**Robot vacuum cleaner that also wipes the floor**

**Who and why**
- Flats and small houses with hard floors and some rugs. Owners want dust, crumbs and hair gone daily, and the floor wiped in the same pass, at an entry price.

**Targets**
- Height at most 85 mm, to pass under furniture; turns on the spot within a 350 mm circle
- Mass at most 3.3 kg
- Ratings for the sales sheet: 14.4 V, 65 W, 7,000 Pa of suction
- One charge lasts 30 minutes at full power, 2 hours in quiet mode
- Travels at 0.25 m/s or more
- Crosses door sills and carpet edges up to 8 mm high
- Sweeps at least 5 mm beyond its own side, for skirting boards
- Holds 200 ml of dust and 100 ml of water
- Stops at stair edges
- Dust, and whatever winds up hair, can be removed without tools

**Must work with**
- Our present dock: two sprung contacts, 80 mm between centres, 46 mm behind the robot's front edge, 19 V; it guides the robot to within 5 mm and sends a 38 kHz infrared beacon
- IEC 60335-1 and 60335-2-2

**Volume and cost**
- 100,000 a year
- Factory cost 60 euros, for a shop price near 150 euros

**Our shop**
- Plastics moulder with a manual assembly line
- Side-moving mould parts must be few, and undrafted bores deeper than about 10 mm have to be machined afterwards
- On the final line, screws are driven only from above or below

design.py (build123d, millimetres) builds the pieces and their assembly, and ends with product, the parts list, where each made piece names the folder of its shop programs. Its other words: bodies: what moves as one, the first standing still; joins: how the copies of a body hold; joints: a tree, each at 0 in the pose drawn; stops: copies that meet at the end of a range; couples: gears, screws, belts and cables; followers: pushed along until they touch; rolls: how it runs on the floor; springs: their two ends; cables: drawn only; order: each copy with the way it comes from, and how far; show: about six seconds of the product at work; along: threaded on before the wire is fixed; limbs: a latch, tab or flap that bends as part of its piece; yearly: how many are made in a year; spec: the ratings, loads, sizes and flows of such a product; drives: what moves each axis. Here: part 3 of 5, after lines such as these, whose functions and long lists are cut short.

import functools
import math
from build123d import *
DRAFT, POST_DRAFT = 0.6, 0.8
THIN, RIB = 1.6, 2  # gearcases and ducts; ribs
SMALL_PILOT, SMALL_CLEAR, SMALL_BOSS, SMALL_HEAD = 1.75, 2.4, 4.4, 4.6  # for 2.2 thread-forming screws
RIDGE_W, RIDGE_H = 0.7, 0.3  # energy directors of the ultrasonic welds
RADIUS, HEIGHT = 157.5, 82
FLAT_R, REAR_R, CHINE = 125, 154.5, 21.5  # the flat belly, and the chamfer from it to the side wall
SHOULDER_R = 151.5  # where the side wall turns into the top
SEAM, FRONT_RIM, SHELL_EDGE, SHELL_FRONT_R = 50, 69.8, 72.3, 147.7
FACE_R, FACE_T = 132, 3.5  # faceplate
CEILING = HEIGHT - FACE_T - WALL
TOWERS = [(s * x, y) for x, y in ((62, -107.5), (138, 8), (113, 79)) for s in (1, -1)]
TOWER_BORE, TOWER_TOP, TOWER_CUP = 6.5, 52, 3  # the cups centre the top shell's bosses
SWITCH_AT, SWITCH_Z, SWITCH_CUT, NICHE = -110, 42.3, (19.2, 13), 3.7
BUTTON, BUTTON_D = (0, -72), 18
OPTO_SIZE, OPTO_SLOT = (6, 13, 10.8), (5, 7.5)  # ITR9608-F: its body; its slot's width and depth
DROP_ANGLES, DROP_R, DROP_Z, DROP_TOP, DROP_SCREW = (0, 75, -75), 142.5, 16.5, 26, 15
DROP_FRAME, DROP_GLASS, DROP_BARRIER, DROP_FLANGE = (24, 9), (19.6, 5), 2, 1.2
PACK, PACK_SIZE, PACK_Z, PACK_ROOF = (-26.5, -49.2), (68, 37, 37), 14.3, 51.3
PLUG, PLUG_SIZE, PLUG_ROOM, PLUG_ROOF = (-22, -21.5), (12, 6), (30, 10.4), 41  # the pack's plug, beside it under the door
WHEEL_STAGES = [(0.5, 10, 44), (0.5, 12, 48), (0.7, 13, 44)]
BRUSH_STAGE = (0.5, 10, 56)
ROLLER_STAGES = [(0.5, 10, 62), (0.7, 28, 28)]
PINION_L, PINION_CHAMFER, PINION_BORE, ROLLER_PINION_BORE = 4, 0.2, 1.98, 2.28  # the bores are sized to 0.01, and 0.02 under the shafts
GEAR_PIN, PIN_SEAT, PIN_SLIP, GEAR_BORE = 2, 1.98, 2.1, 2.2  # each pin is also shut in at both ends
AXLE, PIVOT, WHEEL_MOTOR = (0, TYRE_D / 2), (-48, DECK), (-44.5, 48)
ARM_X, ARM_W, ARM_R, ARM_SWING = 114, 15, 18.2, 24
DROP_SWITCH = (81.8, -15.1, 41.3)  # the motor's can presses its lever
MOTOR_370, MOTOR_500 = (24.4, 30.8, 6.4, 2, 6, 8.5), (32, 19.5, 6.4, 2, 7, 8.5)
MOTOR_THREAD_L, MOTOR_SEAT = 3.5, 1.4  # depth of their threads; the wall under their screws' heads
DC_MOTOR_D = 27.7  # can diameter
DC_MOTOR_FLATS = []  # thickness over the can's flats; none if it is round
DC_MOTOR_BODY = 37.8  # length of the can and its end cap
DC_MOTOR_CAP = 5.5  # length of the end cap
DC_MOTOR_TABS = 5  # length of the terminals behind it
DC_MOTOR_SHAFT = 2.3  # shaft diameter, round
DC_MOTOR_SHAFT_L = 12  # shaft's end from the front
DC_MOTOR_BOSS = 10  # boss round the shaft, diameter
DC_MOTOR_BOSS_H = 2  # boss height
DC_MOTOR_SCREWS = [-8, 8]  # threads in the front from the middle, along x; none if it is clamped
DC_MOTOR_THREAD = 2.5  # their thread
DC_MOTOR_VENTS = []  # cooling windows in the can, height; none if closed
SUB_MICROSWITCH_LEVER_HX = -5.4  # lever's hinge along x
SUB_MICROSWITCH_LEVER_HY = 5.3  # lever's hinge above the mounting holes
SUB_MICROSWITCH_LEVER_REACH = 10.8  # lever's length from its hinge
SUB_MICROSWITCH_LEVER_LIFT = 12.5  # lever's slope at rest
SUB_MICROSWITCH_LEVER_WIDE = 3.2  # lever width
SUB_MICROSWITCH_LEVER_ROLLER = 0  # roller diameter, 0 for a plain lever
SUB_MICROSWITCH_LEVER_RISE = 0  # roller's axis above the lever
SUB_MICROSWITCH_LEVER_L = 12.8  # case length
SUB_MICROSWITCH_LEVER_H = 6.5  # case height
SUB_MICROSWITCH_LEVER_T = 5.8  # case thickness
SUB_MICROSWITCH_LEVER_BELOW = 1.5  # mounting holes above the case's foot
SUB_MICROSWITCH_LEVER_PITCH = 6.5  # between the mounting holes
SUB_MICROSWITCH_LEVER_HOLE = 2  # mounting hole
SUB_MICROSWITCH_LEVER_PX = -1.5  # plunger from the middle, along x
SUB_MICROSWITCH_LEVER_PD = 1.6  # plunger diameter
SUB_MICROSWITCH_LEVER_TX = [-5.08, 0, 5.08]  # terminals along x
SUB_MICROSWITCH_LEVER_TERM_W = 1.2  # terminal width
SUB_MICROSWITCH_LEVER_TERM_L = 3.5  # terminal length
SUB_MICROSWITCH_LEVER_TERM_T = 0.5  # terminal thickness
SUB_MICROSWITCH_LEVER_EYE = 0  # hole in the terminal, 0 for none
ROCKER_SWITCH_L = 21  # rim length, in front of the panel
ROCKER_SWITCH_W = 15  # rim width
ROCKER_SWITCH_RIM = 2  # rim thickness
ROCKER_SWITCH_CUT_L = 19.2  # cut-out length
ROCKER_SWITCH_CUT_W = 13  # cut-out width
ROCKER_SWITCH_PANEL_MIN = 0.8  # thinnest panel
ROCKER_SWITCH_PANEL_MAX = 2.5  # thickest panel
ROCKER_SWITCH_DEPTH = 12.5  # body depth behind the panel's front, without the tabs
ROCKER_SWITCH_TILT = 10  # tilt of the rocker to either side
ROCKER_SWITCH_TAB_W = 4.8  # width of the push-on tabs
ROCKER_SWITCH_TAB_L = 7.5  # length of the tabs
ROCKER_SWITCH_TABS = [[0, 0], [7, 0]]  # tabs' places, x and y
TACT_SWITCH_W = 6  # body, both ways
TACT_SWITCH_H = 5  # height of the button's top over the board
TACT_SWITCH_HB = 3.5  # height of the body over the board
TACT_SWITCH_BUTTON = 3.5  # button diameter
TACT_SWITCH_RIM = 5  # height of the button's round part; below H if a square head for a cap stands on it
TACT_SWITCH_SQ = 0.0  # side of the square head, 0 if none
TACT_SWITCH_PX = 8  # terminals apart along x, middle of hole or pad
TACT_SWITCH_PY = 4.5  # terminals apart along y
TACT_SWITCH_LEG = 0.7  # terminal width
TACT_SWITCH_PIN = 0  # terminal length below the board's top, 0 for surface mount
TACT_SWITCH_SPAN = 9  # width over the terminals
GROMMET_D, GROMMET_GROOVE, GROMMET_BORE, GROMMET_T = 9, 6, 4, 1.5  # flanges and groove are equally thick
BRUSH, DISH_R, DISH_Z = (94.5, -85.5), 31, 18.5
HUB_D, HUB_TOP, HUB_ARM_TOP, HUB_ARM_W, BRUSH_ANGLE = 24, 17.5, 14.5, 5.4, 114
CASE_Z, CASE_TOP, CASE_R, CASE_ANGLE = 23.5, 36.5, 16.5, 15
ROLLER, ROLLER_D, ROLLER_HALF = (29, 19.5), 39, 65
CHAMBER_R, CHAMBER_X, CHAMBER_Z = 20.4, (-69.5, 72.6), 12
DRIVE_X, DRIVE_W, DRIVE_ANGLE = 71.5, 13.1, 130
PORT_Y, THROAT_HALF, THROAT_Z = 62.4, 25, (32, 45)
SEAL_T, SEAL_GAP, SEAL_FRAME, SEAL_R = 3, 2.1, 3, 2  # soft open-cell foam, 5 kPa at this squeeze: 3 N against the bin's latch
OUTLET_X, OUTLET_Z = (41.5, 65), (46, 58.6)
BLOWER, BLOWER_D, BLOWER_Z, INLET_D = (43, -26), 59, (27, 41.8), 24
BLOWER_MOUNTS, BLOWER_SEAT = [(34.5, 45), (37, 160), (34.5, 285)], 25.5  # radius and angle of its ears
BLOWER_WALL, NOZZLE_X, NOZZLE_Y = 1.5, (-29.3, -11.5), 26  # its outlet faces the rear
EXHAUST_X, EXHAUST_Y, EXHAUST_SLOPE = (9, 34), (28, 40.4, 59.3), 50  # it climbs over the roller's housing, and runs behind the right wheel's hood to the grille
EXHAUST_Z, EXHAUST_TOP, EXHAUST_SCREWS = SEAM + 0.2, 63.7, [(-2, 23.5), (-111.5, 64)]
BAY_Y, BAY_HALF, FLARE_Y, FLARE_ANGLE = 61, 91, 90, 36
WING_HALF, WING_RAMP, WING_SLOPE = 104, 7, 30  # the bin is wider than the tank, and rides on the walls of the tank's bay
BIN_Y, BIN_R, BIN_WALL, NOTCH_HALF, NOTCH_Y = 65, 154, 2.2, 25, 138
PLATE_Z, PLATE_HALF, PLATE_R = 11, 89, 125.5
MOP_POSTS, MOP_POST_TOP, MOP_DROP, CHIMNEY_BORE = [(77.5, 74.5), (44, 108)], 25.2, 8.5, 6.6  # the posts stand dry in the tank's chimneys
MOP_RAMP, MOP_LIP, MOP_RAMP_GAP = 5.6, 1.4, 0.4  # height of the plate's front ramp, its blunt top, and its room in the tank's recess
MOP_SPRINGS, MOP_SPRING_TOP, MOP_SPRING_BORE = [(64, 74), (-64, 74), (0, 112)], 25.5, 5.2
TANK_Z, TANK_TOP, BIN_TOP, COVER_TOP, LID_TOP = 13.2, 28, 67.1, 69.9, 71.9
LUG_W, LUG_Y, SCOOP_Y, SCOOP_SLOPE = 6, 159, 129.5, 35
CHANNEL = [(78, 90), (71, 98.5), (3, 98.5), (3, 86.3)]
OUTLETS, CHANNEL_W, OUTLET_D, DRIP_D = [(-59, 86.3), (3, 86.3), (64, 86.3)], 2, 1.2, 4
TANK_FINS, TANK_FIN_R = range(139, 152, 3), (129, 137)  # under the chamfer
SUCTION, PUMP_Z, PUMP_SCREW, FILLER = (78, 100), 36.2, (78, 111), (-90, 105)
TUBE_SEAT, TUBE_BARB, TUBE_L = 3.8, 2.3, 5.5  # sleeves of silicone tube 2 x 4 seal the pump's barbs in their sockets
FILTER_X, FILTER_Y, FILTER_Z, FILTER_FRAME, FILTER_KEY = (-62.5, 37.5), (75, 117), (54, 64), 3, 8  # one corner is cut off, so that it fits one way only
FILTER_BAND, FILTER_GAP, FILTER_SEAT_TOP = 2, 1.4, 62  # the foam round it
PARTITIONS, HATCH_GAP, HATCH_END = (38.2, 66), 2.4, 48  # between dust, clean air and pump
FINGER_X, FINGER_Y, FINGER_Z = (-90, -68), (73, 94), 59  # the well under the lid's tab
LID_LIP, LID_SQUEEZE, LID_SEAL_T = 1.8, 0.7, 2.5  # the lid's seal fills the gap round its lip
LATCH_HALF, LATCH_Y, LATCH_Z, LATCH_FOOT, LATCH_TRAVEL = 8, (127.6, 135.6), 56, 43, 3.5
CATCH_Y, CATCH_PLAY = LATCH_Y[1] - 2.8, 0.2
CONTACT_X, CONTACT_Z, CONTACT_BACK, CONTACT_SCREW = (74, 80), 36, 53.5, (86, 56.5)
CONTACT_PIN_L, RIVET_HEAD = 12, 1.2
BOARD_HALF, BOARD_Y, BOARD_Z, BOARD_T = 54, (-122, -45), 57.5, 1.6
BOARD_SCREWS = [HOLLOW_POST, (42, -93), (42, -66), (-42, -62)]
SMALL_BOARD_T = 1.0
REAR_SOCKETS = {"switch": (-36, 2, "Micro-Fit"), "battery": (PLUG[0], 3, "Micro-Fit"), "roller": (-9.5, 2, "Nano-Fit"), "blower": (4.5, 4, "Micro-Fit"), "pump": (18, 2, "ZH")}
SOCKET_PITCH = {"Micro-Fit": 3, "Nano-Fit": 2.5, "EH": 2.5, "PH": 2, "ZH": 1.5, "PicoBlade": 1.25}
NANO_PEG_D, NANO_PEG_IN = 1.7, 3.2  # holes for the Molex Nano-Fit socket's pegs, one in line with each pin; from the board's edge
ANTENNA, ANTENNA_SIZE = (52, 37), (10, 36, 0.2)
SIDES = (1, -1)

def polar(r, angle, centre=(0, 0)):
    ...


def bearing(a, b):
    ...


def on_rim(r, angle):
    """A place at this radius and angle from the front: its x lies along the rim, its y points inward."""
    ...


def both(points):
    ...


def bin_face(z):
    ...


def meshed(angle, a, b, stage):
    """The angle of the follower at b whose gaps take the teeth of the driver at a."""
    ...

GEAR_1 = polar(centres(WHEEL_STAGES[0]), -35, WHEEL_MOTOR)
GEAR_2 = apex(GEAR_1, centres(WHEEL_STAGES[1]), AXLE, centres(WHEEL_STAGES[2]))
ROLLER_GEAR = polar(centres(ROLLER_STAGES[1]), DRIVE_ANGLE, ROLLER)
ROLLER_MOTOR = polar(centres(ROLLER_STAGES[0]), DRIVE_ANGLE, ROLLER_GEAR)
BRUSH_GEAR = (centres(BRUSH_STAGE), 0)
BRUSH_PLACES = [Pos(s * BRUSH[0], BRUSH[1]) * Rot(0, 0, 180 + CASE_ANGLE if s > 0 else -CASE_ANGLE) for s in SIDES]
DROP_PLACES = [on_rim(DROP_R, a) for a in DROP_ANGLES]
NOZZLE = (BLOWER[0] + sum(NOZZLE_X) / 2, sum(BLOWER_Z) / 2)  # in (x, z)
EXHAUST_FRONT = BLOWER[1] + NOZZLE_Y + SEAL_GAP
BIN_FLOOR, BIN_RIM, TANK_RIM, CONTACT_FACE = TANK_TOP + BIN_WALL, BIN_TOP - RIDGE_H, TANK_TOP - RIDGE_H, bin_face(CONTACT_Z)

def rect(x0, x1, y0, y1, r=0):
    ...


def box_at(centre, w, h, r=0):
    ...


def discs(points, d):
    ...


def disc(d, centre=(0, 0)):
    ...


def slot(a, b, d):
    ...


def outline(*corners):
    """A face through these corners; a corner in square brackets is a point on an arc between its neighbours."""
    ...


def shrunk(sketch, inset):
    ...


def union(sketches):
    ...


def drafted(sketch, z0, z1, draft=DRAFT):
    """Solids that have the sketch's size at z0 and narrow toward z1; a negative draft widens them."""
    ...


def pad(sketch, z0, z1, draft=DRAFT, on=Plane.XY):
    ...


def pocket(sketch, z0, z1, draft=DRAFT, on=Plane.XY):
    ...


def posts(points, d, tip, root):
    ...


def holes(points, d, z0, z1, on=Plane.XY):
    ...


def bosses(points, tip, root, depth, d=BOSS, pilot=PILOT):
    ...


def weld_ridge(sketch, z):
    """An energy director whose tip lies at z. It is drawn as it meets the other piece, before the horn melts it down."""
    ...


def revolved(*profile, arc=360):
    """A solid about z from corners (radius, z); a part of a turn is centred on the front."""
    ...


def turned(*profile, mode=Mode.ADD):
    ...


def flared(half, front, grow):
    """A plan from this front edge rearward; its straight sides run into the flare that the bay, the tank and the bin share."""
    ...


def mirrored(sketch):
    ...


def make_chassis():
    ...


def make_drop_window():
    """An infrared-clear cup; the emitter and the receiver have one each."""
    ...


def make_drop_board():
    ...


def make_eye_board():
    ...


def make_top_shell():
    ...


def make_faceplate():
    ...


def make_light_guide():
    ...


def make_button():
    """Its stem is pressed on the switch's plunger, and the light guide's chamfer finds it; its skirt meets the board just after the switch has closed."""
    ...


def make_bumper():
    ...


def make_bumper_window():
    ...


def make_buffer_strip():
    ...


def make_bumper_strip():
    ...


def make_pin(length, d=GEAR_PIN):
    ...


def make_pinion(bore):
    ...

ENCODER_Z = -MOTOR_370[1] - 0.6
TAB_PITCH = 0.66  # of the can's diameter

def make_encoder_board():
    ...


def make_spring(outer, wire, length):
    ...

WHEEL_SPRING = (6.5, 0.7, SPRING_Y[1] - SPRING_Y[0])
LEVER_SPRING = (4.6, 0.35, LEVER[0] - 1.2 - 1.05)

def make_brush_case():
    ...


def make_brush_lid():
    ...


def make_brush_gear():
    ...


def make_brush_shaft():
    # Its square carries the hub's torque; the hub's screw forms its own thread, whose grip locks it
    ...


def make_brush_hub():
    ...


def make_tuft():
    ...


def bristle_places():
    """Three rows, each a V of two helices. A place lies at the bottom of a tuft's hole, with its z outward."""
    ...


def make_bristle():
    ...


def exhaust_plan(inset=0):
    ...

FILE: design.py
def within_skirt():
    return revolved((0, 0), (REAR_R - 3.8, 0), (REAR_R - 3.8, EXHAUST_Z), (SHELL_FRONT_R - 0.4, SHELL_EDGE), (0, SHELL_EDGE))


def exhaust_well(inset, top):
    """The wedge that takes the air from the blower's nozzle; its back lies on the roller's housing."""
    slope = Plane(Pos(0, *ROLLER) * Rot(EXHAUST_SLOPE, 0, 0)).offset(CHAMBER_R + THIN + 0.4 + inset)
    plan = rect(EXHAUST_X[0] + inset, EXHAUST_X[1] - inset, EXHAUST_FRONT + inset, EXHAUST_Y[0])
    return drafted(plan, top, BLOWER_Z[0] - 2 + inset)[0].split(slope, Keep.TOP)


def make_exhaust():
    rim, floor, wall = EXHAUST_TOP - RIDGE_H, EXHAUST_Z + THIN, THIN + 0.2
    with BuildPart() as duct:
        pad(exhaust_plan(), EXHAUST_Z, rim)
        pad(union([slot((x, y), (x, sum(EXHAUST_Y[1:]) / 2), 6) for x, y in EXHAUST_SCREWS]), EXHAUST_Z, floor)
        add(exhaust_well(0, EXHAUST_Z))
        pocket(exhaust_plan(wall), floor, rim, -DRAFT)
        add(exhaust_well(wall, floor), mode=Mode.SUBTRACT)
        weld_ridge(exhaust_plan(0.5) - exhaust_plan(0.5 + RIDGE_W), EXHAUST_TOP)
        add(within_skirt(), mode=Mode.INTERSECT)
        pocket(box_at(NOZZLE, *EXHAUST_SEAL, SEAL_R), -EXHAUST_FRONT, -EXHAUST_FRONT - wall - 0.6, 1, Plane.XZ)
        holes(EXHAUST_SCREWS, SMALL_CLEAR, EXHAUST_Z, floor)
    return duct.part


def make_exhaust_lid():
    with BuildPart() as lid:
        pad(exhaust_plan(), EXHAUST_TOP, EXHAUST_TOP + THIN)
        add(within_skirt(), mode=Mode.INTERSECT)
        pad((exhaust_plan(THIN + 0.2) - exhaust_plan(THIN + 1.3)) & disc(2 * SHELL_FRONT_R - 6), EXHAUST_TOP, EXHAUST_TOP - 1.2, 0)  # locating tongue
    return lid.part


THROAT_SEAL = (2 * THROAT_HALF, THROAT_Z[1] - THROAT_Z[0])  # the opening
OUTLET_SEAL = (OUTLET_X[1] - OUTLET_X[0], OUTLET_Z[1] - OUTLET_Z[0] - 2)
EXHAUST_SEAL = (NOZZLE_X[1] - NOZZLE_X[0] - 2 * BLOWER_WALL, BLOWER_Z[1] - BLOWER_Z[0] - 2 * BLOWER_WALL)
BLOWER_SEAL = (INLET_D, INLET_D + 9, 4)

def make_port_seal(w, h):
    with BuildPart() as seal:
        pad(box_at((0, 0), w + 2 * SEAL_FRAME, h + 2 * SEAL_FRAME, SEAL_R) - box_at((0, 0), w, h, SEAL_R), 0, SEAL_T, 0)
    return seal.part


def make_blower_seal():
    with BuildPart() as seal:
        pad(disc(BLOWER_SEAL[1]) - disc(BLOWER_SEAL[0]), 0, BLOWER_SEAL[2], 0)
    return seal.part


# Tank and bin


def tank_plan(inset=0, half=BAY_HALF):
    plan = flared(half, BIN_Y + inset, -0.4 - inset) & disc(2 * (BIN_R - 0.4 - inset))
    return plan - rect(-NOTCH_HALF - inset, NOTCH_HALF + inset, NOTCH_Y - inset, 170)


def bin_plan(inset=0):
    return tank_plan(inset, WING_HALF)


def under_tank(lift=0):
    return revolved((0, 0), (0, TANK_Z + lift), (131, TANK_Z + lift), (170, TANK_Z + lift + 39 * (CHINE - TANK_Z) / (BIN_R - 131)), (170, 0))


def under_notch(lift=0):
    slope = Plane(Pos(0, SCOOP_Y, TANK_Z) * Rot(SCOOP_SLOPE, 0, 0)).offset(lift)
    return drafted(rect(-NOTCH_HALF - lift, NOTCH_HALF + lift, 100, 170), TANK_Z, TANK_TOP)[0].split(slope, Keep.BOTTOM)


def under_ramp(lift=0):
    """The recess for the mop plate's ramp, across the tank's front."""
    top, foot = TANK_Z + MOP_RAMP - MOP_LIP + MOP_RAMP_GAP + lift, BIN_Y - 0.5 + MOP_RAMP + (MOP_RAMP_GAP + lift) * math.sqrt(2)
    section = outline((BIN_Y - 5, TANK_Z - 1), (BIN_Y - 5, top), (foot + TANK_Z - top, top), (foot + 1, TANK_Z - 1))
    return Solid.extrude(Plane.YZ.offset(-120) * section.face(), (240, 0, 0))


def channel_plan(width):
    """The water's way from the pump to the outlets, with round inside corners."""
    return shrunk(union([slot(a, b, 11) for a, b in [*zip(CHANNEL, CHANNEL[1:]), (OUTLETS[0], OUTLETS[-1])]]), (11 - width) / 2)


def make_tank():
    lugs = mirrored(rect(NOTCH_HALF, NOTCH_HALF + LUG_W, NOTCH_Y + 6, LUG_Y))
    (r0, r1), guides, floor, collar = TANK_FIN_R, both(MOP_POSTS), TANK_Z + BIN_WALL, MOP_POST_TOP - MOP_DROP
    with BuildPart() as tank:
        pad(tank_plan() + lugs, TANK_Z, TANK_RIM, -DRAFT)
        add([under_tank(), under_notch(), under_ramp()], mode=Mode.SUBTRACT)
        pocket(mirrored(rect(NOTCH_HALF + THIN, NOTCH_HALF + LUG_W - THIN, BIN_R - 2.5, LUG_Y - THIN)), TANK_Z, TANK_RIM - BIN_WALL)
        # Fins under the chamfer
        fins = mirrored(rect(54.1, 55.9, 121, 142) + slot((95.5, 98.5), (103.5, 110), 1.8))
        add([s - under_tank(-2.2) for s in drafted(fins, TANK_TOP - 4, TANK_Z)])
        pad(mirrored(union([on_rim(r1, a) * rect(-0.6, 0.6, 0, r1 - r0) for a in TANK_FINS])), TANK_Z + 3, TANK_Z, 0)
        add(drafted(tank_plan(BIN_WALL), TANK_Z, TANK_TOP, -DRAFT)[0] - under_ramp(BIN_WALL) - under_tank(BIN_WALL) - under_notch(BIN_WALL), mode=Mode.SUBTRACT)
        # The channel's walls and the chimneys are welded to the bin's floor
        pad(channel_plan(CHANNEL_W + 2 * THIN) + discs(guides, CHIMNEY_BORE + 2 * THIN), TANK_RIM, floor - 0.5, -DRAFT)
        pocket(channel_plan(CHANNEL_W), floor, TANK_RIM, -DRAFT)
        pocket(discs(guides, CHIMNEY_BORE), collar, TANK_RIM, -DRAFT)
        pocket(discs(guides, SMALL_BOSS + 0.7), collar, TANK_Z, -DRAFT)
        posts(MOP_SPRINGS, MOP_SPRING_BORE + 2 * THIN - 0.4, MOP_SPRING_TOP + THIN, floor - 0.5)
        pocket(discs(MOP_SPRINGS, MOP_SPRING_BORE), TANK_Z, MOP_SPRING_TOP)
        channel, chimney = CHANNEL_W + THIN + 0.1, CHIMNEY_BORE + THIN + 0.1
        weld_ridge((tank_plan(0.6) - tank_plan(0.6 + RIDGE_W)) + (channel_plan(channel + RIDGE_W) - channel_plan(channel - RIDGE_W)) + (discs(guides, chimney + RIDGE_W) - discs(guides, chimney - RIDGE_W)), TANK_TOP)
        pad(discs(OUTLETS, 2 * OUTLET_D), TANK_Z, TANK_Z - 1.2, 0)  # drip through the mop plate
        holes(OUTLETS, OUTLET_D, PLATE_Z, floor)
    return tank.part


def make_mop_plate():
    front, top = BIN_Y - 0.5, TANK_Z + MOP_RAMP - MOP_LIP
    with BuildPart() as plate:
        pad(outline((-PLATE_HALF, front), (PLATE_HALF, front), (PLATE_HALF, 88.5), [0, PLATE_R], (-PLATE_HALF, 88.5)), TANK_Z, PLATE_Z, 5)
        # The front edge is a ramp, which rides up a sill
        pad(outline((front, TANK_Z - 1), (front, top), (front + MOP_LIP, top), (front + MOP_RAMP, TANK_Z), (front + MOP_RAMP, TANK_Z - 1)), 0.3 - PLATE_HALF, PLATE_HALF - 0.3, 0, Plane.YZ)
        pocket(outline((front - 1, PLATE_Z - 1), (front + MOP_RAMP + 1, PLATE_Z - 1), (front - 1, PLATE_Z + MOP_RAMP + 1)), -PLATE_HALF - 1, PLATE_HALF + 1, 0, Plane.YZ)
        # The posts, and pins that keep the springs straight
        bosses(both(MOP_POSTS), MOP_POST_TOP, TANK_Z, 11, SMALL_BOSS, SMALL_PILOT)
        posts(MOP_SPRINGS, 3, MOP_SPRING_TOP - 1, TANK_Z)
        holes(OUTLETS, DRIP_D, PLATE_Z, TANK_Z)
        # Lines round the channel and round the field for the cloth's tape
        lines = (channel_plan(7) - channel_plan(5.6)) + (rect(-82.5, 82.5, 70.8, 80.5, 3.7) - rect(-81.8, 81.8, 71.5, 79.8, 3))
        marks = mirrored(box_at(MOP_POSTS[0], 5, 0.7) + box_at(MOP_POSTS[0], 0.7, 5) + disc(1.6, (44, 105)))
        pocket(lines + marks, PLATE_Z, PLATE_Z + 0.25, 0)
    return plate.part


BIN_FLARE = (TANK_TOP - TANK_Z) * math.tan(math.radians(DRAFT))


def bin_block(inset=0, z=TANK_TOP):
    """Under the front of each wing is a ramp, on which a bin that is offered low climbs onto its rails."""
    slope = Plane(Pos(0, BIN_Y + WING_RAMP, TANK_TOP) * Rot(-WING_SLOPE, 0, 0)).offset(inset)
    ramps = [s.split(slope, Keep.BOTTOM) for s in drafted(mirrored(rect(BAY_HALF - 0.6 - inset, 120, BAY_Y, 90)), TANK_TOP, BIN_TOP)]
    return drafted(bin_plan(inset - BIN_FLARE), z, BIN_RIM, -DRAFT)[0] - ramps


def hatch_plan(grow=0):
    gap = HATCH_GAP + grow
    return rect(FILTER_X[0] - gap, HATCH_END + grow, FILTER_Y[0] - gap, FILTER_Y[1] + gap, max(2 + grow, 0.5))


def filter_plan(grow=0):
    (x0, x1), (y0, y1), key = FILTER_X, FILTER_Y, FILTER_KEY + 0.6 * grow
    return outline((x0 - grow, y0 - grow), (x1 + grow, y0 - grow), (x1 + grow, y1 + grow), (x0 - grow + key, y1 + grow), (x0 - grow, y1 + grow - key))


TROUGH_Z = FILTER_Z[0] - THIN


def trough(bottom=TROUGH_Z):
    """The filter's seat hangs from the cover, and ends in a notch of the first partition."""
    return drafted(hatch_plan(THIN) & rect(-170, FILTER_X[1] + HATCH_GAP + THIN, 0, 170), BIN_TOP, bottom)[0]


def make_bin():
    # Its floor closes the tank. From right to left: dust, clean air, pump
    (l0, l1), ports, seat = LATCH_Y, [CHANNEL[0], SUCTION], PUMP_Z - TUBE_L
    guide = lambda grow: rect(-LATCH_HALF - grow, LATCH_HALF + grow, l0 - grow, NOTCH_Y + 1)
    with BuildPart() as body:
        add(bin_block())
        pad(mirrored(rect(NOTCH_HALF - BIN_FLARE, NOTCH_HALF + 3, 149.5, LUG_Y)), TANK_TOP, BIN_RIM, -DRAFT)  # ribs that carry the tank's lugs on
        pad(tank_plan(BIN_WALL) - tank_plan(BIN_WALL + 1.2), TANK_TOP, TANK_TOP - 1.2, 0)  # locating tongue
        add(bin_block(BIN_WALL, BIN_FLOOR), mode=Mode.SUBTRACT)
        walls = [rect(x, x + BIN_WALL, BIN_Y + 1, 160) for x in PARTITIONS]
        pad(union([*walls, guide(BIN_WALL) - guide(0.05), disc(15, FILLER)]) & bin_plan(1), BIN_FLOOR - 0.5, BIN_RIM)
        lines = [rect(x + (BIN_WALL - RIDGE_W) / 2, x + (BIN_WALL + RIDGE_W) / 2, BIN_Y, 160) for x in PARTITIONS]
        seams = union([*lines, guide(0.75 + RIDGE_W) - guide(0.75), disc(12.2 + 2 * RIDGE_W, FILLER) - disc(12.2, FILLER)]) & bin_plan(0.6)
        weld_ridge(seams + (bin_plan(0.25) - bin_plan(0.25 + RIDGE_W)), BIN_TOP)
        add(trough(TROUGH_Z - RIDGE_H), mode=Mode.SUBTRACT)
        weld_ridge(lines[0] & hatch_plan(THIN), TROUGH_Z)
        pocket(rect(-6.2, 6.2, l1 - 1, NOTCH_Y + 2), LATCH_Z - LATCH_TRAVEL, HEIGHT, -DRAFT)  # slot of the latch's tab
        pocket(disc(10.6, FILLER), TANK_TOP - 1, BIN_TOP, -DRAFT)
        pad(disc(3.8, (0, (l0 + l1) / 2)), BIN_FLOOR - 0.5, BIN_FLOOR + 27)  # guides the spring
        # The pump plugs into two sockets: one over the tank's channel, one over a dip tube.
        bosses([PUMP_SCREW], PUMP_Z, BIN_FLOOR - 0.5, 6, SMALL_BOSS, SMALL_PILOT)
        posts(ports, TUBE_SEAT + 2 * THIN, PUMP_Z - 0.4, BIN_FLOOR - 0.5)
        posts([SUCTION], 4.4, TANK_Z + BIN_WALL + 1, TANK_TOP)
        holes(ports, TUBE_SEAT, seat, PUMP_Z)
        pocket(discs(ports, TUBE_SEAT + 1.6), PUMP_Z - 0.4, PUMP_Z - 2, 30)
        pocket(discs(ports, CHANNEL_W + 0.2), seat, TANK_Z)
        # Ports and contacts in the front wall
        openings = rect(-THROAT_HALF + 1, THROAT_HALF - 1, THROAT_Z[0] + 1, THROAT_Z[1], 2) + rect(*OUTLET_X, OUTLET_Z[0] + 1, OUTLET_Z[1] - 1, 2)
        pocket(openings, 1 - BIN_Y, -BIN_Y - BIN_WALL - 0.1, 1, Plane.XZ)
        holes([(x, CONTACT_Z) for x in CONTACT_X], PIN_SLIP, 1 - BIN_Y, -BIN_Y - 4, Plane.XZ)
    return body.part


def hatch():
    """Clean air leaves the filter through it, over the trough's end."""
    return drafted(hatch_plan(), BIN_TOP, FILTER_SEAT_TOP)[0] + drafted(hatch_plan(), BIN_TOP, COVER_TOP, 0)[0]


def make_bin_cover():
    flare, front = (BIN_TOP - TANK_Z) * math.tan(math.radians(DRAFT)), bin_face(BIN_TOP)
    well = lambda grow: rect(FINGER_X[0] - grow, FINGER_X[1] + grow, FINGER_Y[0] - grow, FINGER_Y[1] + grow, 4 + grow)
    with BuildPart() as cover:
        pad(bin_plan(-flare), BIN_TOP, LID_TOP)
        add(revolved((0, BIN_TOP), (BIN_R + 0.5, BIN_TOP), (SHOULDER_R, LID_TOP), (0, LID_TOP)), mode=Mode.INTERSECT)
        pocket(bin_plan(1.5) & disc(2 * SHOULDER_R - 3) & rect(-170, 170, front + 5, 170), LID_TOP, COVER_TOP)
        pocket(outline((front - 1, COVER_TOP - 1.6), (front + 4.5, LID_TOP), (front - 1, LID_TOP)), -WING_HALF - 1, WING_HALF + 1, 0, Plane.YZ)  # lead-in
        pad((bin_plan(BIN_WALL - flare + 0.15) - bin_plan(BIN_WALL + 0.9)) & (rect(-130, -12, 0, 170) + rect(70, 130, 0, 170) - disc(18, FILLER)), BIN_TOP, BIN_TOP - 1.2, 0)  # locating tongue
        add(trough())
        pocket(box_at((FILTER_X[0], FILTER_Y[1]), 20, 20) - filter_plan(HATCH_GAP + THIN), TROUGH_Z, FILTER_SEAT_TOP - RIB)  # cores out the key's corner
        pad(well(THIN + 0.3), BIN_TOP, FINGER_Z - THIN)
        pocket(well(0), COVER_TOP, FINGER_Z)
        add(hatch(), mode=Mode.SUBTRACT)
        pocket(hatch_plan(0.6), COVER_TOP, COVER_TOP - 0.7, 45)  # leads the lid's seal in
        pocket(filter_plan(FILTER_GAP), FILTER_Z[0], FILTER_SEAT_TOP, -DRAFT)
        pocket(filter_plan(-FILTER_FRAME), TROUGH_Z, FILTER_Z[0], 0)  # with the filter out, the dust is tipped out here
        pocket(disc(10, FILLER) + rect(-5.3, 5.3, LATCH_Y[0] + 1.3, CATCH_Y + 0.1), BIN_TOP, COVER_TOP, 0)
    return cover.part


def make_bin_lid():
    # Its lip carries the seal; its tab overhangs the cover's well, so that a finger peels it off from that end
    with BuildPart() as lid:
        pad(hatch_plan(2.2) + rect(FINGER_X[1] - 7, FILTER_X[0], FINGER_Y[0] + 1, FINGER_Y[1] - 1, 2), COVER_TOP, LID_TOP)
        pad(hatch_plan(-LID_LIP) - hatch_plan(-LID_LIP - 1.3), COVER_TOP, BIN_TOP, 0)
    return lid.part


def make_lid_seal():
    # Closed-cell foam, 30 kPa at this squeeze: it grips the cover's opening, and the lid peels off with about 6 N
    with BuildPart() as seal:
        pad(hatch_plan(LID_SQUEEZE) - hatch_plan(-LID_LIP), 0, LID_SEAL_T, 0)
    return seal.part


def make_fill_plug():
    # The small hole lets air into the tank
    with BuildPart() as plug:
        turned((0.65, 1.5), (7, 1.5), (7, 0), (5.25, 0), (5.25, -4), (4.4, -5), (3.3, -5), (3.2, 0), (0.65, 0))
    return plug.part


def make_latch():
    # The tab is pressed down to free the hook from the top shell
    l0, l1 = LATCH_Y
    with BuildPart() as latch:
        for end in (BIN_TOP, LATCH_FOOT):
            pad(rect(-LATCH_HALF, LATCH_HALF, l0, l1, 0.5), LATCH_Z, end)
        pad(rect(-6, 6, l1 - 1, NOTCH_Y + 2) + rect(-15, 15, NOTCH_Y + 1, NOTCH_Y + 12, 3), LATCH_Z, LATCH_Z + 2.4)
        pad(rect(-5, 5, l0 + 1.4, CATCH_Y - CATCH_PLAY + 0.05), BIN_TOP, SHELL_EDGE + 2.5)
        pocket(outline((l0, SHELL_EDGE - 1.6), (CATCH_Y - 0.9, SHELL_EDGE + 2.6), (l0, SHELL_EDGE + 2.6)), -6, 6, 0, Plane.YZ)  # lead-in
        pocket(rect(-LATCH_HALF + 1.4, LATCH_HALF - 1.4, l0 + 1.15, l1 - 1.15), LATCH_FOOT, BIN_TOP - THIN)
    return latch.part


FLAP = (2 * THROAT_HALF - 1, THROAT_Z[1] - THROAT_Z[0] + 6, 0.5)  # width, height, thickness


def make_inlet_flap():
    with BuildPart() as flap:
        pad(rect(-FLAP[0] / 2, FLAP[0] / 2, 0, FLAP[1], SEAL_R), 0, FLAP[2], 0)
    return flap.part


BATTERY_PAD = (60, 30, 2.5)


def make_battery_pad():
    with BuildPart() as foam:
        pad(box_at((0, 0), *BATTERY_PAD[:2], SEAL_R), 0, BATTERY_PAD[2], 0)
    return foam.part


def make_main_board():
    with BuildPart() as board:
        pad(rect(-BOARD_HALF, BOARD_HALF, *BOARD_Y, 3), 0, BOARD_T, 0)
        holes(BOARD_SCREWS, SMALL_CLEAR, 0, BOARD_T)
        pegs = [x + dx for x, pins, series in REAR_SOCKETS.values() if series == "Micro-Fit" for dx in ((-2.35, 2.35) if pins == 4 else (0,))]  # of the power sockets
        holes([(x, BOARD_Y[1] - 4.58) for x in pegs], 3, 0, BOARD_T)
        holes([(REAR_SOCKETS["roller"][0] + s * SOCKET_PITCH["Nano-Fit"] / 2, BOARD_Y[1] - NANO_PEG_IN) for s in SIDES], NANO_PEG_D, 0, BOARD_T)
    return board.part


# Bought parts


def make_screw(d, length, pointed=True):
    head, high = (1.9 * d, 0.83 * d) if pointed else (5, 2.1)
    tip = (0.1 * d, 0.8 * d) if pointed else (0.38 * d, 0.3)
    with BuildPart() as screw:
        turned((0, -length), (tip[0], -length), (d / 2, tip[1] - length), (d / 2, 0), (head / 2, 0), (head / 2, 0.5 * high), [0.44 * head, 0.8 * high], (0.32 * head, high), (0, high))
        pocket(box_at((0, 0), d, 0.25 * d) + box_at((0, 0), 0.25 * d, d), high, 0.35 * high, 0)
    return screw.part


def make_ring(bore, outer, length):
    with BuildPart() as ring:
        pad(disc(outer) - disc(bore), 0, length, 0)
    return ring.part


def make_clip():
    with BuildPart() as clip:
        pad(disc(7) - disc(3.2) - outline((0, -1.35), (1.5, -1.35), (4, -2.4), (4, 2.4), (1.5, 1.35), (0, 1.35)), 0, 0.6, 0)
    return clip.part


def make_motor(d, length, boss, shaft, _, screws):
    with BuildPart() as motor:
        turned((shaft / 2 + 0.02, 1.5), (boss / 2, 1.5), (boss / 2, 0), (d / 2 - 0.8, 0), [d / 2 - 0.23, -0.23], (d / 2, -0.8), (d / 2, 3 - length), (d / 2 - 0.4, 3 - length), (d / 2 - 0.4, -length),
               (3.2, -length), (3.2, -length - 1.4), (shaft / 2 + 0.02, -length - 1.4))
        pad(mirrored(box_at((d * TAB_PITCH / 2, 0), 0.4, 2)), -length, -length - 2.6, 0)  # terminals
        holes(both([(screws, 0)]), 2.5, 0, -MOTOR_THREAD_L)
    return motor.part


def make_motor_shaft(_, length, __, shaft, front, ___, rear=1):
    with BuildPart() as rotor:
        pad(disc(shaft), -length - rear, front, 0)
    return rotor.part


def make_blower():
    """Spiral housing with a tangential outlet; the motor and its driver hang below."""
    (low, high), (x0, x1), r = BLOWER_Z, NOZZLE_X, BLOWER_D / 2
    with BuildPart() as blower:
        for inset, feature in ((0, pad), (BLOWER_WALL, pocket)):
            turns = [polar(r - inset - 0.7 * k, 175 + 50 * k) for k in range(7)]
            feature(outline(*[p if k % 2 == 0 else list(p) for k, p in enumerate(turns[:-1] + [(x1 - inset, turns[-1][1])])], (x1 - inset, NOZZLE_Y + inset), (x0 + inset, NOZZLE_Y + inset)), low + inset, high - inset, 0)
        holes([(0, 0)], INLET_D - 2, high - 2, high)
        pad(disc(34), low, 17, 0)
        pad(disc(40) & rect(-18, 18, -20, 20), 17, 15.4, 0)
        holes([(0, 0)], 3.1, low + 2, 19)
        for reach, angle in BLOWER_MOUNTS:
            ear = rect(r - 5, reach + 3.5, -5.2, 5.2) - slot((reach, 0), (reach + 6, 0), GROMMET_GROOVE)
            pad(Rot(0, 0, angle) * ear, low, low + GROMMET_T, 0)
    return blower.part


def make_impeller():
    low, high = BLOWER_Z
    with BuildPart() as impeller:
        pad(disc(3), 19.5, low + 4, 0)
        pad(disc(44), low + 2.2, low + 3.2, 0)
        pad(union([Rot(0, 0, 40 * k) * slot((9, 0), polar(21, -40), 0.8) for k in range(9)]), low + 3.2, high - 3.2, 0)
        pad(disc(44) - disc(INLET_D - 3), high - 3.2, high - 2.2, 0)
    return impeller.part


def make_grommet():
    with BuildPart() as grommet:
        for z in (GROMMET_T, -GROMMET_T):
            pad(disc(GROMMET_D), z, z - GROMMET_T, 0)
        fillet(grommet.edges().filter_by(GeomType.CIRCLE), 0.4 * GROMMET_T)
        pad(disc(GROMMET_GROOVE), 0, -GROMMET_T, 0)
        holes([(0, 0)], GROMMET_BORE, GROMMET_T, -2 * GROMMET_T)
    return grommet.part


def make_battery():
    """Four 18650 cells, two by two, in a sleeve."""
    length, w, h = PACK_SIZE
    with BuildPart() as pack:
        pad(rect(-w / 2, w / 2, 0, h, 9), -length / 2, length / 2, 0, Plane.YZ)
    return pack.part


def make_battery_socket():
    """It snaps into the roof from above, with its mouth downward; a window in its front takes the plug's latch."""
    (w, d), barb = PLUG_SIZE, 0.65
    with BuildPart() as socket:
        pad(box_at((0, 0), w, d), -10, 7, 0)
        pad(box_at((0, 0), w + 4, d), RIB, RIB + 1.5, 0)
        pad(mirrored(outline((w / 2, -0.05), (w / 2 + barb, -0.05), (w / 2, -4))), -1.5, 1.5, 0, Plane.XZ)
        pocket(box_at((0, 0), w - 2, d - 2), -10, -2, 0)
        pocket(box_at((0, -d / 2), 3.2, 2), -7.5, -5, 0)
    return socket.part


def make_battery_plug():
    w, d = PLUG_SIZE
    with BuildPart() as plug:
        pad(box_at((0, 0), w - 2.1, d - 2.1), -10, -2.2, 0)
        pad(box_at((0, 0), w - 2, d - 1), -17, -10, 0)
        latch = outline((-2, -12), (-2, -13.5), (-d / 2 - 1.1, -13.5), (-d / 2 - 1.1, -5.6), (-d / 2 - 0.3, -5.6), (0.6 - d / 2, -7.45), (-d / 2 - 0.1, -7.45), (-d / 2 - 0.1, -12))
        pad(latch, -1.5, 1.5, 0, Plane.YZ)
    return plug.part


def make_filter():
    """It lies over the dust, with its mesh downward. The fin is its handle, and the lid holds it down there."""
    (x0, x1), (y0, y1), (low, high), folds = FILTER_X, FILTER_Y, FILTER_Z, 26
    pitch, middle = (x1 - x0 - 2 * FILTER_FRAME) / folds, ((x0 + x1) / 2, (y0 + y1) / 2)
    with BuildPart() as cartridge:
        pad(filter_plan() - filter_plan(-FILTER_FRAME), low, high, 0)
        pad(union([box_at((x0 + FILTER_FRAME + pitch * (k + 0.5), middle[1]), 0.3, y1 - y0) for k in range(folds)]) & filter_plan(-1), low + 1.5, high - 0.5, 0)
        pad(box_at(middle, x1 - x0 - 2, 1.2), high - 1.5, high, 0)
        pad(box_at(middle, 24, 1.2), high, COVER_TOP - 0.1, 0)
    return cartridge.part


def make_filter_gasket():
    with BuildPart() as gasket:
        pad(filter_plan(FILTER_BAND) - filter_plan(), FILTER_Z[0] + 1, FILTER_SEAT_TOP - 2, 0)
    return gasket.part


def make_antenna():
    with BuildPart() as foil:
        pad(box_at((0, 0), *ANTENNA_SIZE[:2], 1), 0, ANTENNA_SIZE[2], 0)
    return foil.part


def make_pump():
    ports = [CHANNEL[0], SUCTION]
    middle = (SUCTION[0], (CHANNEL[0][1] + SUCTION[1]) / 2)
    with BuildPart() as pump:
        pad(box_at(middle, 15, 21, 3), PUMP_Z, PUMP_Z + 8, 0)
        pad(slot(SUCTION, PUMP_SCREW, 6), PUMP_Z, PUMP_Z + 1.5, 0)
        pad(disc(12, middle) & box_at(middle, 10, 14), PUMP_Z + 8, PUMP_Z + 21, 0)
        pad(discs(ports, TUBE_BARB), PUMP_Z, PUMP_Z - 5, 0)
        holes(ports, 1.3, PUMP_Z - 5, PUMP_Z + 4)
        pocket(slot(*ports, 4), PUMP_Z + 2, PUMP_Z + 5, 0)
        holes([PUMP_SCREW], SMALL_CLEAR, PUMP_Z, PUMP_Z + 2)
    return pump.part


CONTACT_PIN_PLACES = [Pos(x, CONTACT_FACE - RIVET_HEAD, CONTACT_Z) * Rot(90, 0, 0) for x in CONTACT_X]


def make_contact_pin():
    with BuildPart() as pin:
        add(make_pin(CONTACT_PIN_L))
        pad(disc(3), 5, 7, 0)  # collar, moulded into the block
    return pin.part


def make_contact_block():
    with BuildPart() as block:
        pad(rect(CONTACT_X[0] - 3, CONTACT_X[1] + 3, CONTACT_BACK, BAY_Y + 1.5), CONTACT_Z - 3, CONTACT_Z + 3, 0)
        pad(slot(CONTACT_SCREW, (CONTACT_X[1], CONTACT_SCREW[1]), 5.4), CONTACT_Z - 3, CONTACT_Z - 1.4, 0)
        add([place * make_contact_pin() for place in CONTACT_PIN_PLACES], mode=Mode.SUBTRACT)
        holes([CONTACT_SCREW], SMALL_CLEAR, CONTACT_Z - 4, CONTACT_Z)
    return block.part


def make_contact_rivet():
    with BuildPart() as rivet:
        turned((0, -BIN_WALL - RIVET_HEAD), [1.06, -BIN_WALL - 0.87], (1.75, -BIN_WALL), (1, -BIN_WALL), (1, 0), (1.75, 0), [1.06, 0.87], (0, RIVET_HEAD))
    return rivet.part


def make_opto_switch():
    (w, length, high), (gap, depth) = OPTO_SIZE, OPTO_SLOT
    with BuildPart() as switch:
        pad(box_at((0, 0), w, length), 0, -high, 0)
        pocket(box_at((0, 0), w + 1, gap), depth - high, -high, 0)
    return switch.part


def make_tact_switch_body():
    side, pin = TACT_SWITCH_W / 2, TACT_SWITCH_PX / 2
    leg = [(side - 0.3, 1), (side - 0.3, 1.3), (side + 0.7, 1.3), (side + 0.7, 0.3), (TACT_SWITCH_SPAN / 2, 0.3), (TACT_SWITCH_SPAN / 2, 0), (side + 0.4, 0), (side + 0.4, 1)]
    if TACT_SWITCH_PIN:  # kinked, so that it holds in the board until it is soldered
        leg = [(side - 0.3, 1), (side - 0.3, 1.3), (pin + 0.15, 1.3), (pin + 0.15, 0), (TACT_SWITCH_SPAN / 2, -1), (pin + 0.15, -2), (pin + 0.1, -TACT_SWITCH_PIN),
               (pin - 0.1, -TACT_SWITCH_PIN), (pin - 0.15, -2), (TACT_SWITCH_SPAN / 2 - 0.3, -1), (pin - 0.15, 0), (pin - 0.15, 1)]
    with BuildPart() as body:
        with Locations((0, 0, (TACT_SWITCH_HB - 0.4) / 2)):
            Box(TACT_SWITCH_W, TACT_SWITCH_W, TACT_SWITCH_HB - 0.4)
        with Locations((0, 0, TACT_SWITCH_HB - 0.2)):
            Box(TACT_SWITCH_W - 0.3, TACT_SWITCH_W - 0.3, 0.4)  # the steel cover
        with Locations(*[(s * 0.38 * TACT_SWITCH_W, t * 0.38 * TACT_SWITCH_W, TACT_SWITCH_HB + 0.1) for s in (-1, 1) for t in (-1, 1)]):
            Cylinder(0.07 * TACT_SWITCH_W, 0.2)  # the pegs that rivet it on
        with Locations((0, 0, TACT_SWITCH_HB)):
            Cylinder(TACT_SWITCH_BUTTON / 2 + 0.1, 2.6, mode=Mode.SUBTRACT)
        for y in (-TACT_SWITCH_PY / 2, TACT_SWITCH_PY / 2):
            with BuildSketch(Plane.XZ.offset(y)):
                with BuildLine():
                    Polyline(*leg, close=True)
                make_face()
                mirror(about=Plane.YZ)
            extrude(amount=TACT_SWITCH_LEG / 2, both=True)
    return body.part


def make_tact_switch_button():
    with BuildPart() as button:
        with Locations((0, 0, TACT_SWITCH_HB - 0.8)):
            Cylinder(TACT_SWITCH_BUTTON / 2, TACT_SWITCH_RIM - TACT_SWITCH_HB + 0.8, align=(Align.CENTER, Align.CENTER, Align.MIN))
        chamfer(button.faces().sort_by(Axis.Z)[-1].edges(), 0.15)
        if TACT_SWITCH_SQ:
            with Locations((0, 0, (TACT_SWITCH_RIM + TACT_SWITCH_H) / 2)):
                Box(TACT_SWITCH_SQ, TACT_SWITCH_SQ, TACT_SWITCH_H - TACT_SWITCH_RIM)  # a cap presses onto it
    return button.part


def dc_motor_helper(width, top, length):
    with BuildSketch(Plane.XY.offset(top)) as outline:
        Circle(width / 2)
        for flats in DC_MOTOR_FLATS:
            Rectangle(width + 1, flats + width - DC_MOTOR_D, mode=Mode.INTERSECT)
    return extrude(outline.sketch, -length)


def make_dc_motor_motor():
    top = Align.CENTER, Align.CENTER, Align.MAX
    with BuildPart() as motor:
        add(dc_motor_helper(DC_MOTOR_D, 0, DC_MOTOR_BODY - DC_MOTOR_CAP))
        fillet(motor.faces().sort_by(Axis.Z)[-1].edges(), 0.9)  # the can is drawn from sheet
        add(dc_motor_helper(DC_MOTOR_D - 1, DC_MOTOR_CAP - DC_MOTOR_BODY, DC_MOTOR_CAP))  # plastic end cap
        Cylinder(DC_MOTOR_BOSS / 2, DC_MOTOR_BOSS_H, align=(Align.CENTER, Align.CENTER, Align.MIN))
        Cylinder(DC_MOTOR_SHAFT / 2 + 0.02, 2 * DC_MOTOR_BOSS_H + 2, mode=Mode.SUBTRACT)
        with Locations((0, 0, -DC_MOTOR_BODY)):
            Cylinder(DC_MOTOR_BOSS / 2, DC_MOTOR_TABS / 2, align=top)  # rear bearing
        with Locations((-DC_MOTOR_D * 0.33, 0, -DC_MOTOR_BODY), (DC_MOTOR_D * 0.33, 0, -DC_MOTOR_BODY)):
            Box(0.4, DC_MOTOR_D * 0.1, DC_MOTOR_TABS, align=top)  # terminals
        for x in DC_MOTOR_SCREWS:
            with Locations((x, 0, 0)):
                Cylinder(DC_MOTOR_THREAD / 2, 6, mode=Mode.SUBTRACT)
        for high in DC_MOTOR_VENTS:
            with Locations((0, DC_MOTOR_D / 2, -high), (0, -DC_MOTOR_D / 2, -high)):
                Box(DC_MOTOR_D * 0.35, 4, high, mode=Mode.SUBTRACT)
    return motor.part


def make_dc_motor_shaft():
    with BuildPart() as shaft:
        with Locations((0, 0, -DC_MOTOR_BOSS_H - 0.9)):
            Cylinder(DC_MOTOR_SHAFT / 2, DC_MOTOR_SHAFT_L + DC_MOTOR_BOSS_H + 0.9, align=(Align.CENTER, Align.CENTER, Align.MIN))
        chamfer(shaft.edges().group_by(Axis.Z)[-1], 0.2)
    return shaft.part


def make_sub_microswitch_lever_case():
    top = SUB_MICROSWITCH_LEVER_H - SUB_MICROSWITCH_LEVER_BELOW
    with BuildPart() as case:
        with Locations((0, top - SUB_MICROSWITCH_LEVER_H / 2, SUB_MICROSWITCH_LEVER_T / 2)):
            Box(SUB_MICROSWITCH_LEVER_L, SUB_MICROSWITCH_LEVER_H, SUB_MICROSWITCH_LEVER_T)
        chamfer(case.edges().filter_by(Axis.Z), 0.4)
        with Locations((-SUB_MICROSWITCH_LEVER_PITCH / 2, 0, SUB_MICROSWITCH_LEVER_T / 2), (SUB_MICROSWITCH_LEVER_PITCH / 2, 0, SUB_MICROSWITCH_LEVER_T / 2)):
            Cylinder(SUB_MICROSWITCH_LEVER_HOLE / 2, SUB_MICROSWITCH_LEVER_T, mode=Mode.SUBTRACT)
        with Locations((SUB_MICROSWITCH_LEVER_PX, top - 1.4, SUB_MICROSWITCH_LEVER_T / 2)):
            Box(SUB_MICROSWITCH_LEVER_PD + 0.9, 2.8, SUB_MICROSWITCH_LEVER_PD + 0.1, mode=Mode.SUBTRACT)  # the plunger's guide
        with Locations((SUB_MICROSWITCH_LEVER_HX, SUB_MICROSWITCH_LEVER_HY, SUB_MICROSWITCH_LEVER_T / 2)):
            Cylinder(0.65, SUB_MICROSWITCH_LEVER_WIDE + 0.2, mode=Mode.SUBTRACT)  # groove for the lever's hinge
        with BuildSketch(Plane.XY.offset(SUB_MICROSWITCH_LEVER_T - 1.2)):
            with Locations((0, top - SUB_MICROSWITCH_LEVER_H / 2)):
                Rectangle(SUB_MICROSWITCH_LEVER_L, SUB_MICROSWITCH_LEVER_H)
                Rectangle(SUB_MICROSWITCH_LEVER_L - 0.4, SUB_MICROSWITCH_LEVER_H - 0.4, mode=Mode.SUBTRACT)
        extrude(amount=0.15, mode=Mode.SUBTRACT)  # joint of case and cover
    return case.part


def make_sub_microswitch_lever_lever():
    under = (SUB_MICROSWITCH_LEVER_PX - SUB_MICROSWITCH_LEVER_HX) * math.tan(math.radians(SUB_MICROSWITCH_LEVER_LIFT)) + SUB_MICROSWITCH_LEVER_HY  # the lever's height over the plunger
    foot = SUB_MICROSWITCH_LEVER_H - SUB_MICROSWITCH_LEVER_BELOW - 1
    with BuildPart() as lever:
        with Locations(Location((SUB_MICROSWITCH_LEVER_HX, SUB_MICROSWITCH_LEVER_HY, SUB_MICROSWITCH_LEVER_T / 2), (0, 0, SUB_MICROSWITCH_LEVER_LIFT))):
            Cylinder(0.6, SUB_MICROSWITCH_LEVER_WIDE)  # rolled end, the hinge
            with Locations((SUB_MICROSWITCH_LEVER_REACH / 2, 0, 0)):
                Box(SUB_MICROSWITCH_LEVER_REACH, 0.3, SUB_MICROSWITCH_LEVER_WIDE)
            if SUB_MICROSWITCH_LEVER_ROLLER:
                with Locations((SUB_MICROSWITCH_LEVER_REACH, SUB_MICROSWITCH_LEVER_RISE / 2 + 0.3, SUB_MICROSWITCH_LEVER_WIDE / 2 - 0.15), (SUB_MICROSWITCH_LEVER_REACH, SUB_MICROSWITCH_LEVER_RISE / 2 + 0.3, 0.15 - SUB_MICROSWITCH_LEVER_WIDE / 2)):
                    Box(2, SUB_MICROSWITCH_LEVER_RISE + 0.9, 0.3)  # ears
                with Locations((SUB_MICROSWITCH_LEVER_REACH, SUB_MICROSWITCH_LEVER_RISE, 0)):
                    Cylinder(SUB_MICROSWITCH_LEVER_ROLLER / 2, SUB_MICROSWITCH_LEVER_WIDE - 0.6)
                    Cylinder(0.6, SUB_MICROSWITCH_LEVER_WIDE + 0.4)
        with Locations(Location((SUB_MICROSWITCH_LEVER_PX, (under - 0.1 + foot) / 2, SUB_MICROSWITCH_LEVER_T / 2), (90, 0, 0))):
            Cylinder(SUB_MICROSWITCH_LEVER_PD / 2, under - 0.1 - foot)  # the plunger, which follows the lever
    return lever.part


def make_sub_microswitch_lever_terminals():
    with BuildPart() as tabs:
        with Locations(*[(x, -SUB_MICROSWITCH_LEVER_BELOW - SUB_MICROSWITCH_LEVER_TERM_L / 2, SUB_MICROSWITCH_LEVER_T / 2) for x in SUB_MICROSWITCH_LEVER_TX]):
            Box(SUB_MICROSWITCH_LEVER_TERM_T, SUB_MICROSWITCH_LEVER_TERM_L, SUB_MICROSWITCH_LEVER_TERM_W)
        if SUB_MICROSWITCH_LEVER_EYE:
            with Locations(*[Location((x, -SUB_MICROSWITCH_LEVER_BELOW - SUB_MICROSWITCH_LEVER_TERM_L + 2.2, SUB_MICROSWITCH_LEVER_T / 2), (0, 90, 0)) for x in SUB_MICROSWITCH_LEVER_TX]):
                Cylinder(SUB_MICROSWITCH_LEVER_EYE / 2, 2, mode=Mode.SUBTRACT)
    return tabs.part

def make_rocker_switch_housing():
    with BuildPart() as housing:
        with Locations((0, 0, ROCKER_SWITCH_RIM / 2)):
            Box(ROCKER_SWITCH_L, ROCKER_SWITCH_W, ROCKER_SWITCH_RIM)
        fillet(housing.edges().filter_by(Axis.Z), 1)
        chamfer(housing.faces().sort_by(Axis.Z)[-1].edges(), 0.5)
        with Locations((0, 0, -ROCKER_SWITCH_DEPTH / 2)):
            Box(ROCKER_SWITCH_CUT_L - 0.3, ROCKER_SWITCH_CUT_W - 0.3, ROCKER_SWITCH_DEPTH)
        with BuildSketch(Plane.XZ):  # snap wedges at both ends; their slopes take every panel thickness
            end = ROCKER_SWITCH_CUT_L / 2 - 0.2
            Polygon((end, -ROCKER_SWITCH_PANEL_MIN), (end + 0.75, -ROCKER_SWITCH_PANEL_MAX - 0.4), (end, -ROCKER_SWITCH_DEPTH * 0.65), align=None)
            mirror(about=Plane.YZ)
        extrude(amount=ROCKER_SWITCH_CUT_W * 0.22, both=True)
        with Locations((0, 0, -2.5 - ROCKER_SWITCH_L / 10)):  # well for the rocker
            Box(ROCKER_SWITCH_CUT_L - 2.3, ROCKER_SWITCH_CUT_W - 1.7, ROCKER_SWITCH_L, align=(Align.CENTER, Align.CENTER, Align.MIN), mode=Mode.SUBTRACT)
        with Locations(Location((0, 0, ROCKER_SWITCH_RIM / 2), (90, 0, 0))):
            Cylinder(0.65, ROCKER_SWITCH_CUT_W - 0.8, mode=Mode.SUBTRACT)  # the rocker's pivots snap in here
        with Locations(*[(x, y, -ROCKER_SWITCH_DEPTH - ROCKER_SWITCH_TAB_L / 2) for x, y in ROCKER_SWITCH_TABS]):
            Box(0.8, ROCKER_SWITCH_TAB_W, ROCKER_SWITCH_TAB_L)
        with Locations(*[Location((x, y, -ROCKER_SWITCH_DEPTH - ROCKER_SWITCH_TAB_L * 0.6), (0, 90, 0)) for x, y in ROCKER_SWITCH_TABS]):
            Cylinder(ROCKER_SWITCH_TAB_W / 7, 2, mode=Mode.SUBTRACT)
    return housing.part


def make_rocker_switch_rocker():
    r, slope = ROCKER_SWITCH_CUT_L / 2 - 1.3, math.tan(math.radians(ROCKER_SWITCH_TILT))
    top = ROCKER_SWITCH_RIM / 2 + 0.3  # height of the V's bottom above the pivot
    with BuildPart() as level:
        with BuildSketch(Plane.XZ):
            Circle(r)
            Polygon((0, top), (r, top + r * slope), (r, -2), (-r, -2), (-r, top + r * slope), align=None, mode=Mode.INTERSECT)
        extrude(amount=ROCKER_SWITCH_CUT_W / 2 - 1, both=True)
        with Locations(Location((0, 0, 0), (90, 0, 0))):
            Cylinder(0.6, ROCKER_SWITCH_CUT_W - 0.9)
        with BuildSketch(Plane(Location((0.55 * r, 0, top + 0.55 * r * slope), (0, -ROCKER_SWITCH_TILT, 0)))):
            Rectangle(r * 0.4, 0.6)  # I: on
        extrude(amount=-0.2, mode=Mode.SUBTRACT)
        with BuildSketch(Plane(Location((-0.55 * r, 0, top + 0.55 * r * slope), (0, ROCKER_SWITCH_TILT, 0)))):
            Circle(r * 0.2)  # O: off
            Circle(r * 0.2 - 0.5, mode=Mode.SUBTRACT)
        extrude(amount=-0.2, mode=Mode.SUBTRACT)
    with BuildPart() as rocker:
        with Locations(Location((0, 0, ROCKER_SWITCH_RIM / 2), (0, -ROCKER_SWITCH_TILT, 0))):
            add(level.part)
    return rocker.part


# Assembly


def across(x, point, way=1, angle=0):
    """A place on an axis parallel to x, through the point (y, z); its z points this way along x."""
    return Location(Plane((x, *point), x_dir=(0, *polar(1, angle)), z_dir=(way, 0, 0)))


def facing_bin(x, z):
    return Pos(x, bin_face(z) - SEAL_GAP, z) * Rot(DRAFT - 90, 0, 0)


def on_arms(part, w, point, angle=0, way=1):
    return [across(s * (ARM_X + w), point, s * way, angle) * part for s in SIDES]


def from_above(part, points, z):
    return [Pos(x, y, z) * part for x, y in points]


def from_below(part, points, z):
    return [Pos(x, y, z) * Rot(180, 0, 0) * part for x, y in points]


def phases(last, points, stages):
    """The angles of a train's gears, from the motor's pinion to the last."""
    angles = [last]
    for a, b, (module, driver, follower) in list(zip(points, points[1:], stages))[::-1]:
        angles.insert(0, meshed(angles[0], b, a, (module, follower, driver)))
    return angles


def copies(name, *numbers):
    return [f"{name}-{k}" for k in numbers]


def every(name, count):
    return copies(name, *range(1, count + 1))


def share(name, k, count):
    """The copies that belong to the k-th of several like units."""
    return copies(name, *range(count * (k - 1) + 1, count * k + 1))


MOTOR_ANGLE = bearing(WHEEL_MOTOR, GEAR_1) + 90
ENCODER_PLACES = [across(s * (ARM_X + ENCODER_Z), WHEEL_MOTOR, -s, MOTOR_ANGLE + 90 + 90 * s) for s in SIDES]
BRUSH_MOTOR_PLACES = [place * Pos(0, 0, CASE_TOP + THIN) * Rot(180, 0, 90) for place in BRUSH_PLACES]
ROLLER_PLACE = across(0, ROLLER, 1, -90)
BRISTLE_PLACES = [ROLLER_PLACE * place for place in bristle_places()]
ROLLER_MOTOR_PLACE = across(-DRIVE_X, ROLLER_MOTOR, -1, DRIVE_ANGLE + 90)
DROP_BOARD_PLACES = [place * Pos(0, 0, DROP_TOP + DROP_FLANGE + SMALL_BOARD_T) * Rot(180, 0, 0) for place in DROP_PLACES]
DROP_SWITCH_PLACES = [Pos(DROP_SWITCH) * Rot(0, 0, 180) * Pos(0, 0, SUB_MICROSWITCH_LEVER_T) * Rot(0, 180, 0), Pos(-DROP_SWITCH[0], *DROP_SWITCH[1:]) * Rot(0, 0, 180)]
POWER_SWITCH_PLACE = on_rim(REAR_R - NICHE, SWITCH_AT) * Pos(0, 0, SWITCH_Z) * Rot(90, 0, 0)
FLAP_PLACE = Location(Plane((0, bin_face(THROAT_Z[0]) + BIN_WALL, THROAT_Z[0]), x_dir=(-1, 0, 0), z_dir=(0, *polar(1, DRAFT))))

if __name__ == "__main__":
    screw_16x10, screw_22x6, screw_22x8, screw_22x9, screw_26x8 = [make_screw(*size) for size in ((1.6, 10), (2.2, 6.5), (2.2, 8), (2.2, 9.5), (2.6, 8))]
    motor_screw, pinion, pin_12, pin_14, pin_16 = make_screw(2.5, 4, False), make_pinion(PINION_BORE), make_pin(12), make_pin(14), make_pin(16)
    wheel_phase = phases(0, [WHEEL_MOTOR, GEAR_1, GEAR_2, AXLE], WHEEL_STAGES)
    roller_phase = phases(0, [ROLLER_MOTOR, ROLLER_GEAR, ROLLER], ROLLER_STAGES)
    brush_phases = [phases(BRUSH_ANGLE - turn, [(0, 0), BRUSH_GEAR, (0, 0)], [BRUSH_STAGE] * 2) for turn in (180 + CASE_ANGLE, -CASE_ANGLE)]
    hubs = [Pos(x, y) * Rot(0, 0, BRUSH_ANGLE) for x, y in both([BRUSH])]
    drive = across(-DRIVE_X, (0, 0))
    forward, rearward = Rot(90, 0, 0), Rot(-90, 0, 0)
    window, drop_board, eye_board, tuft, bristle = make_drop_window(), make_drop_board(), make_eye_board(), make_tuft(), make_bristle()
    brush_case, brush_lid, brush_gear, brush_shaft, brush_hub = make_brush_case(), make_brush_lid(), make_brush_gear(), make_brush_shaft(), make_brush_hub()
    brush_motor, brush_rotor, grommet = make_motor(*MOTOR_500), make_motor_shaft(*MOTOR_500), make_grommet()
    wheel_spring, lever_spring, rivet = make_spring(*WHEEL_SPRING), make_spring(*LEVER_SPRING), make_contact_rivet()
    microswitch, switch_lever, switch_terminals = make_sub_microswitch_lever_case(), make_sub_microswitch_lever_lever(), make_sub_microswitch_lever_terminals()
    encoder_board, washer, long_motor_screw = make_encoder_board(), make_ring(2.7, 6, 0.5), make_screw(2.5, 5, False)
    assembly = Compound(children=[
        make_chassis(),  # Chassis-1
        make_top_shell(),  # Top shell-1
        *from_below(screw_26x8, TOWERS, TOWER_TOP - 2),  # Shell screw
        Pos(0, 0, HEIGHT - FACE_T) * make_faceplate(),  # Faceplate-1
        Pos(*BUTTON, CEILING) * make_light_guide(),  # Light guide-1
        Pos(*BUTTON, CEILING) * make_button(),  # Button-1
        POWER_SWITCH_PLACE * make_rocker_switch_housing(),  # Power switch-1
        POWER_SWITCH_PLACE * make_rocker_switch_rocker(),  # Rocker-1
        make_bumper(),  # Bumper-1
        make_bumper_window(),  # Bumper window-1
        make_buffer_strip(),  # Buffer strip-1
        make_bumper_strip(),  # Bumper strip-1
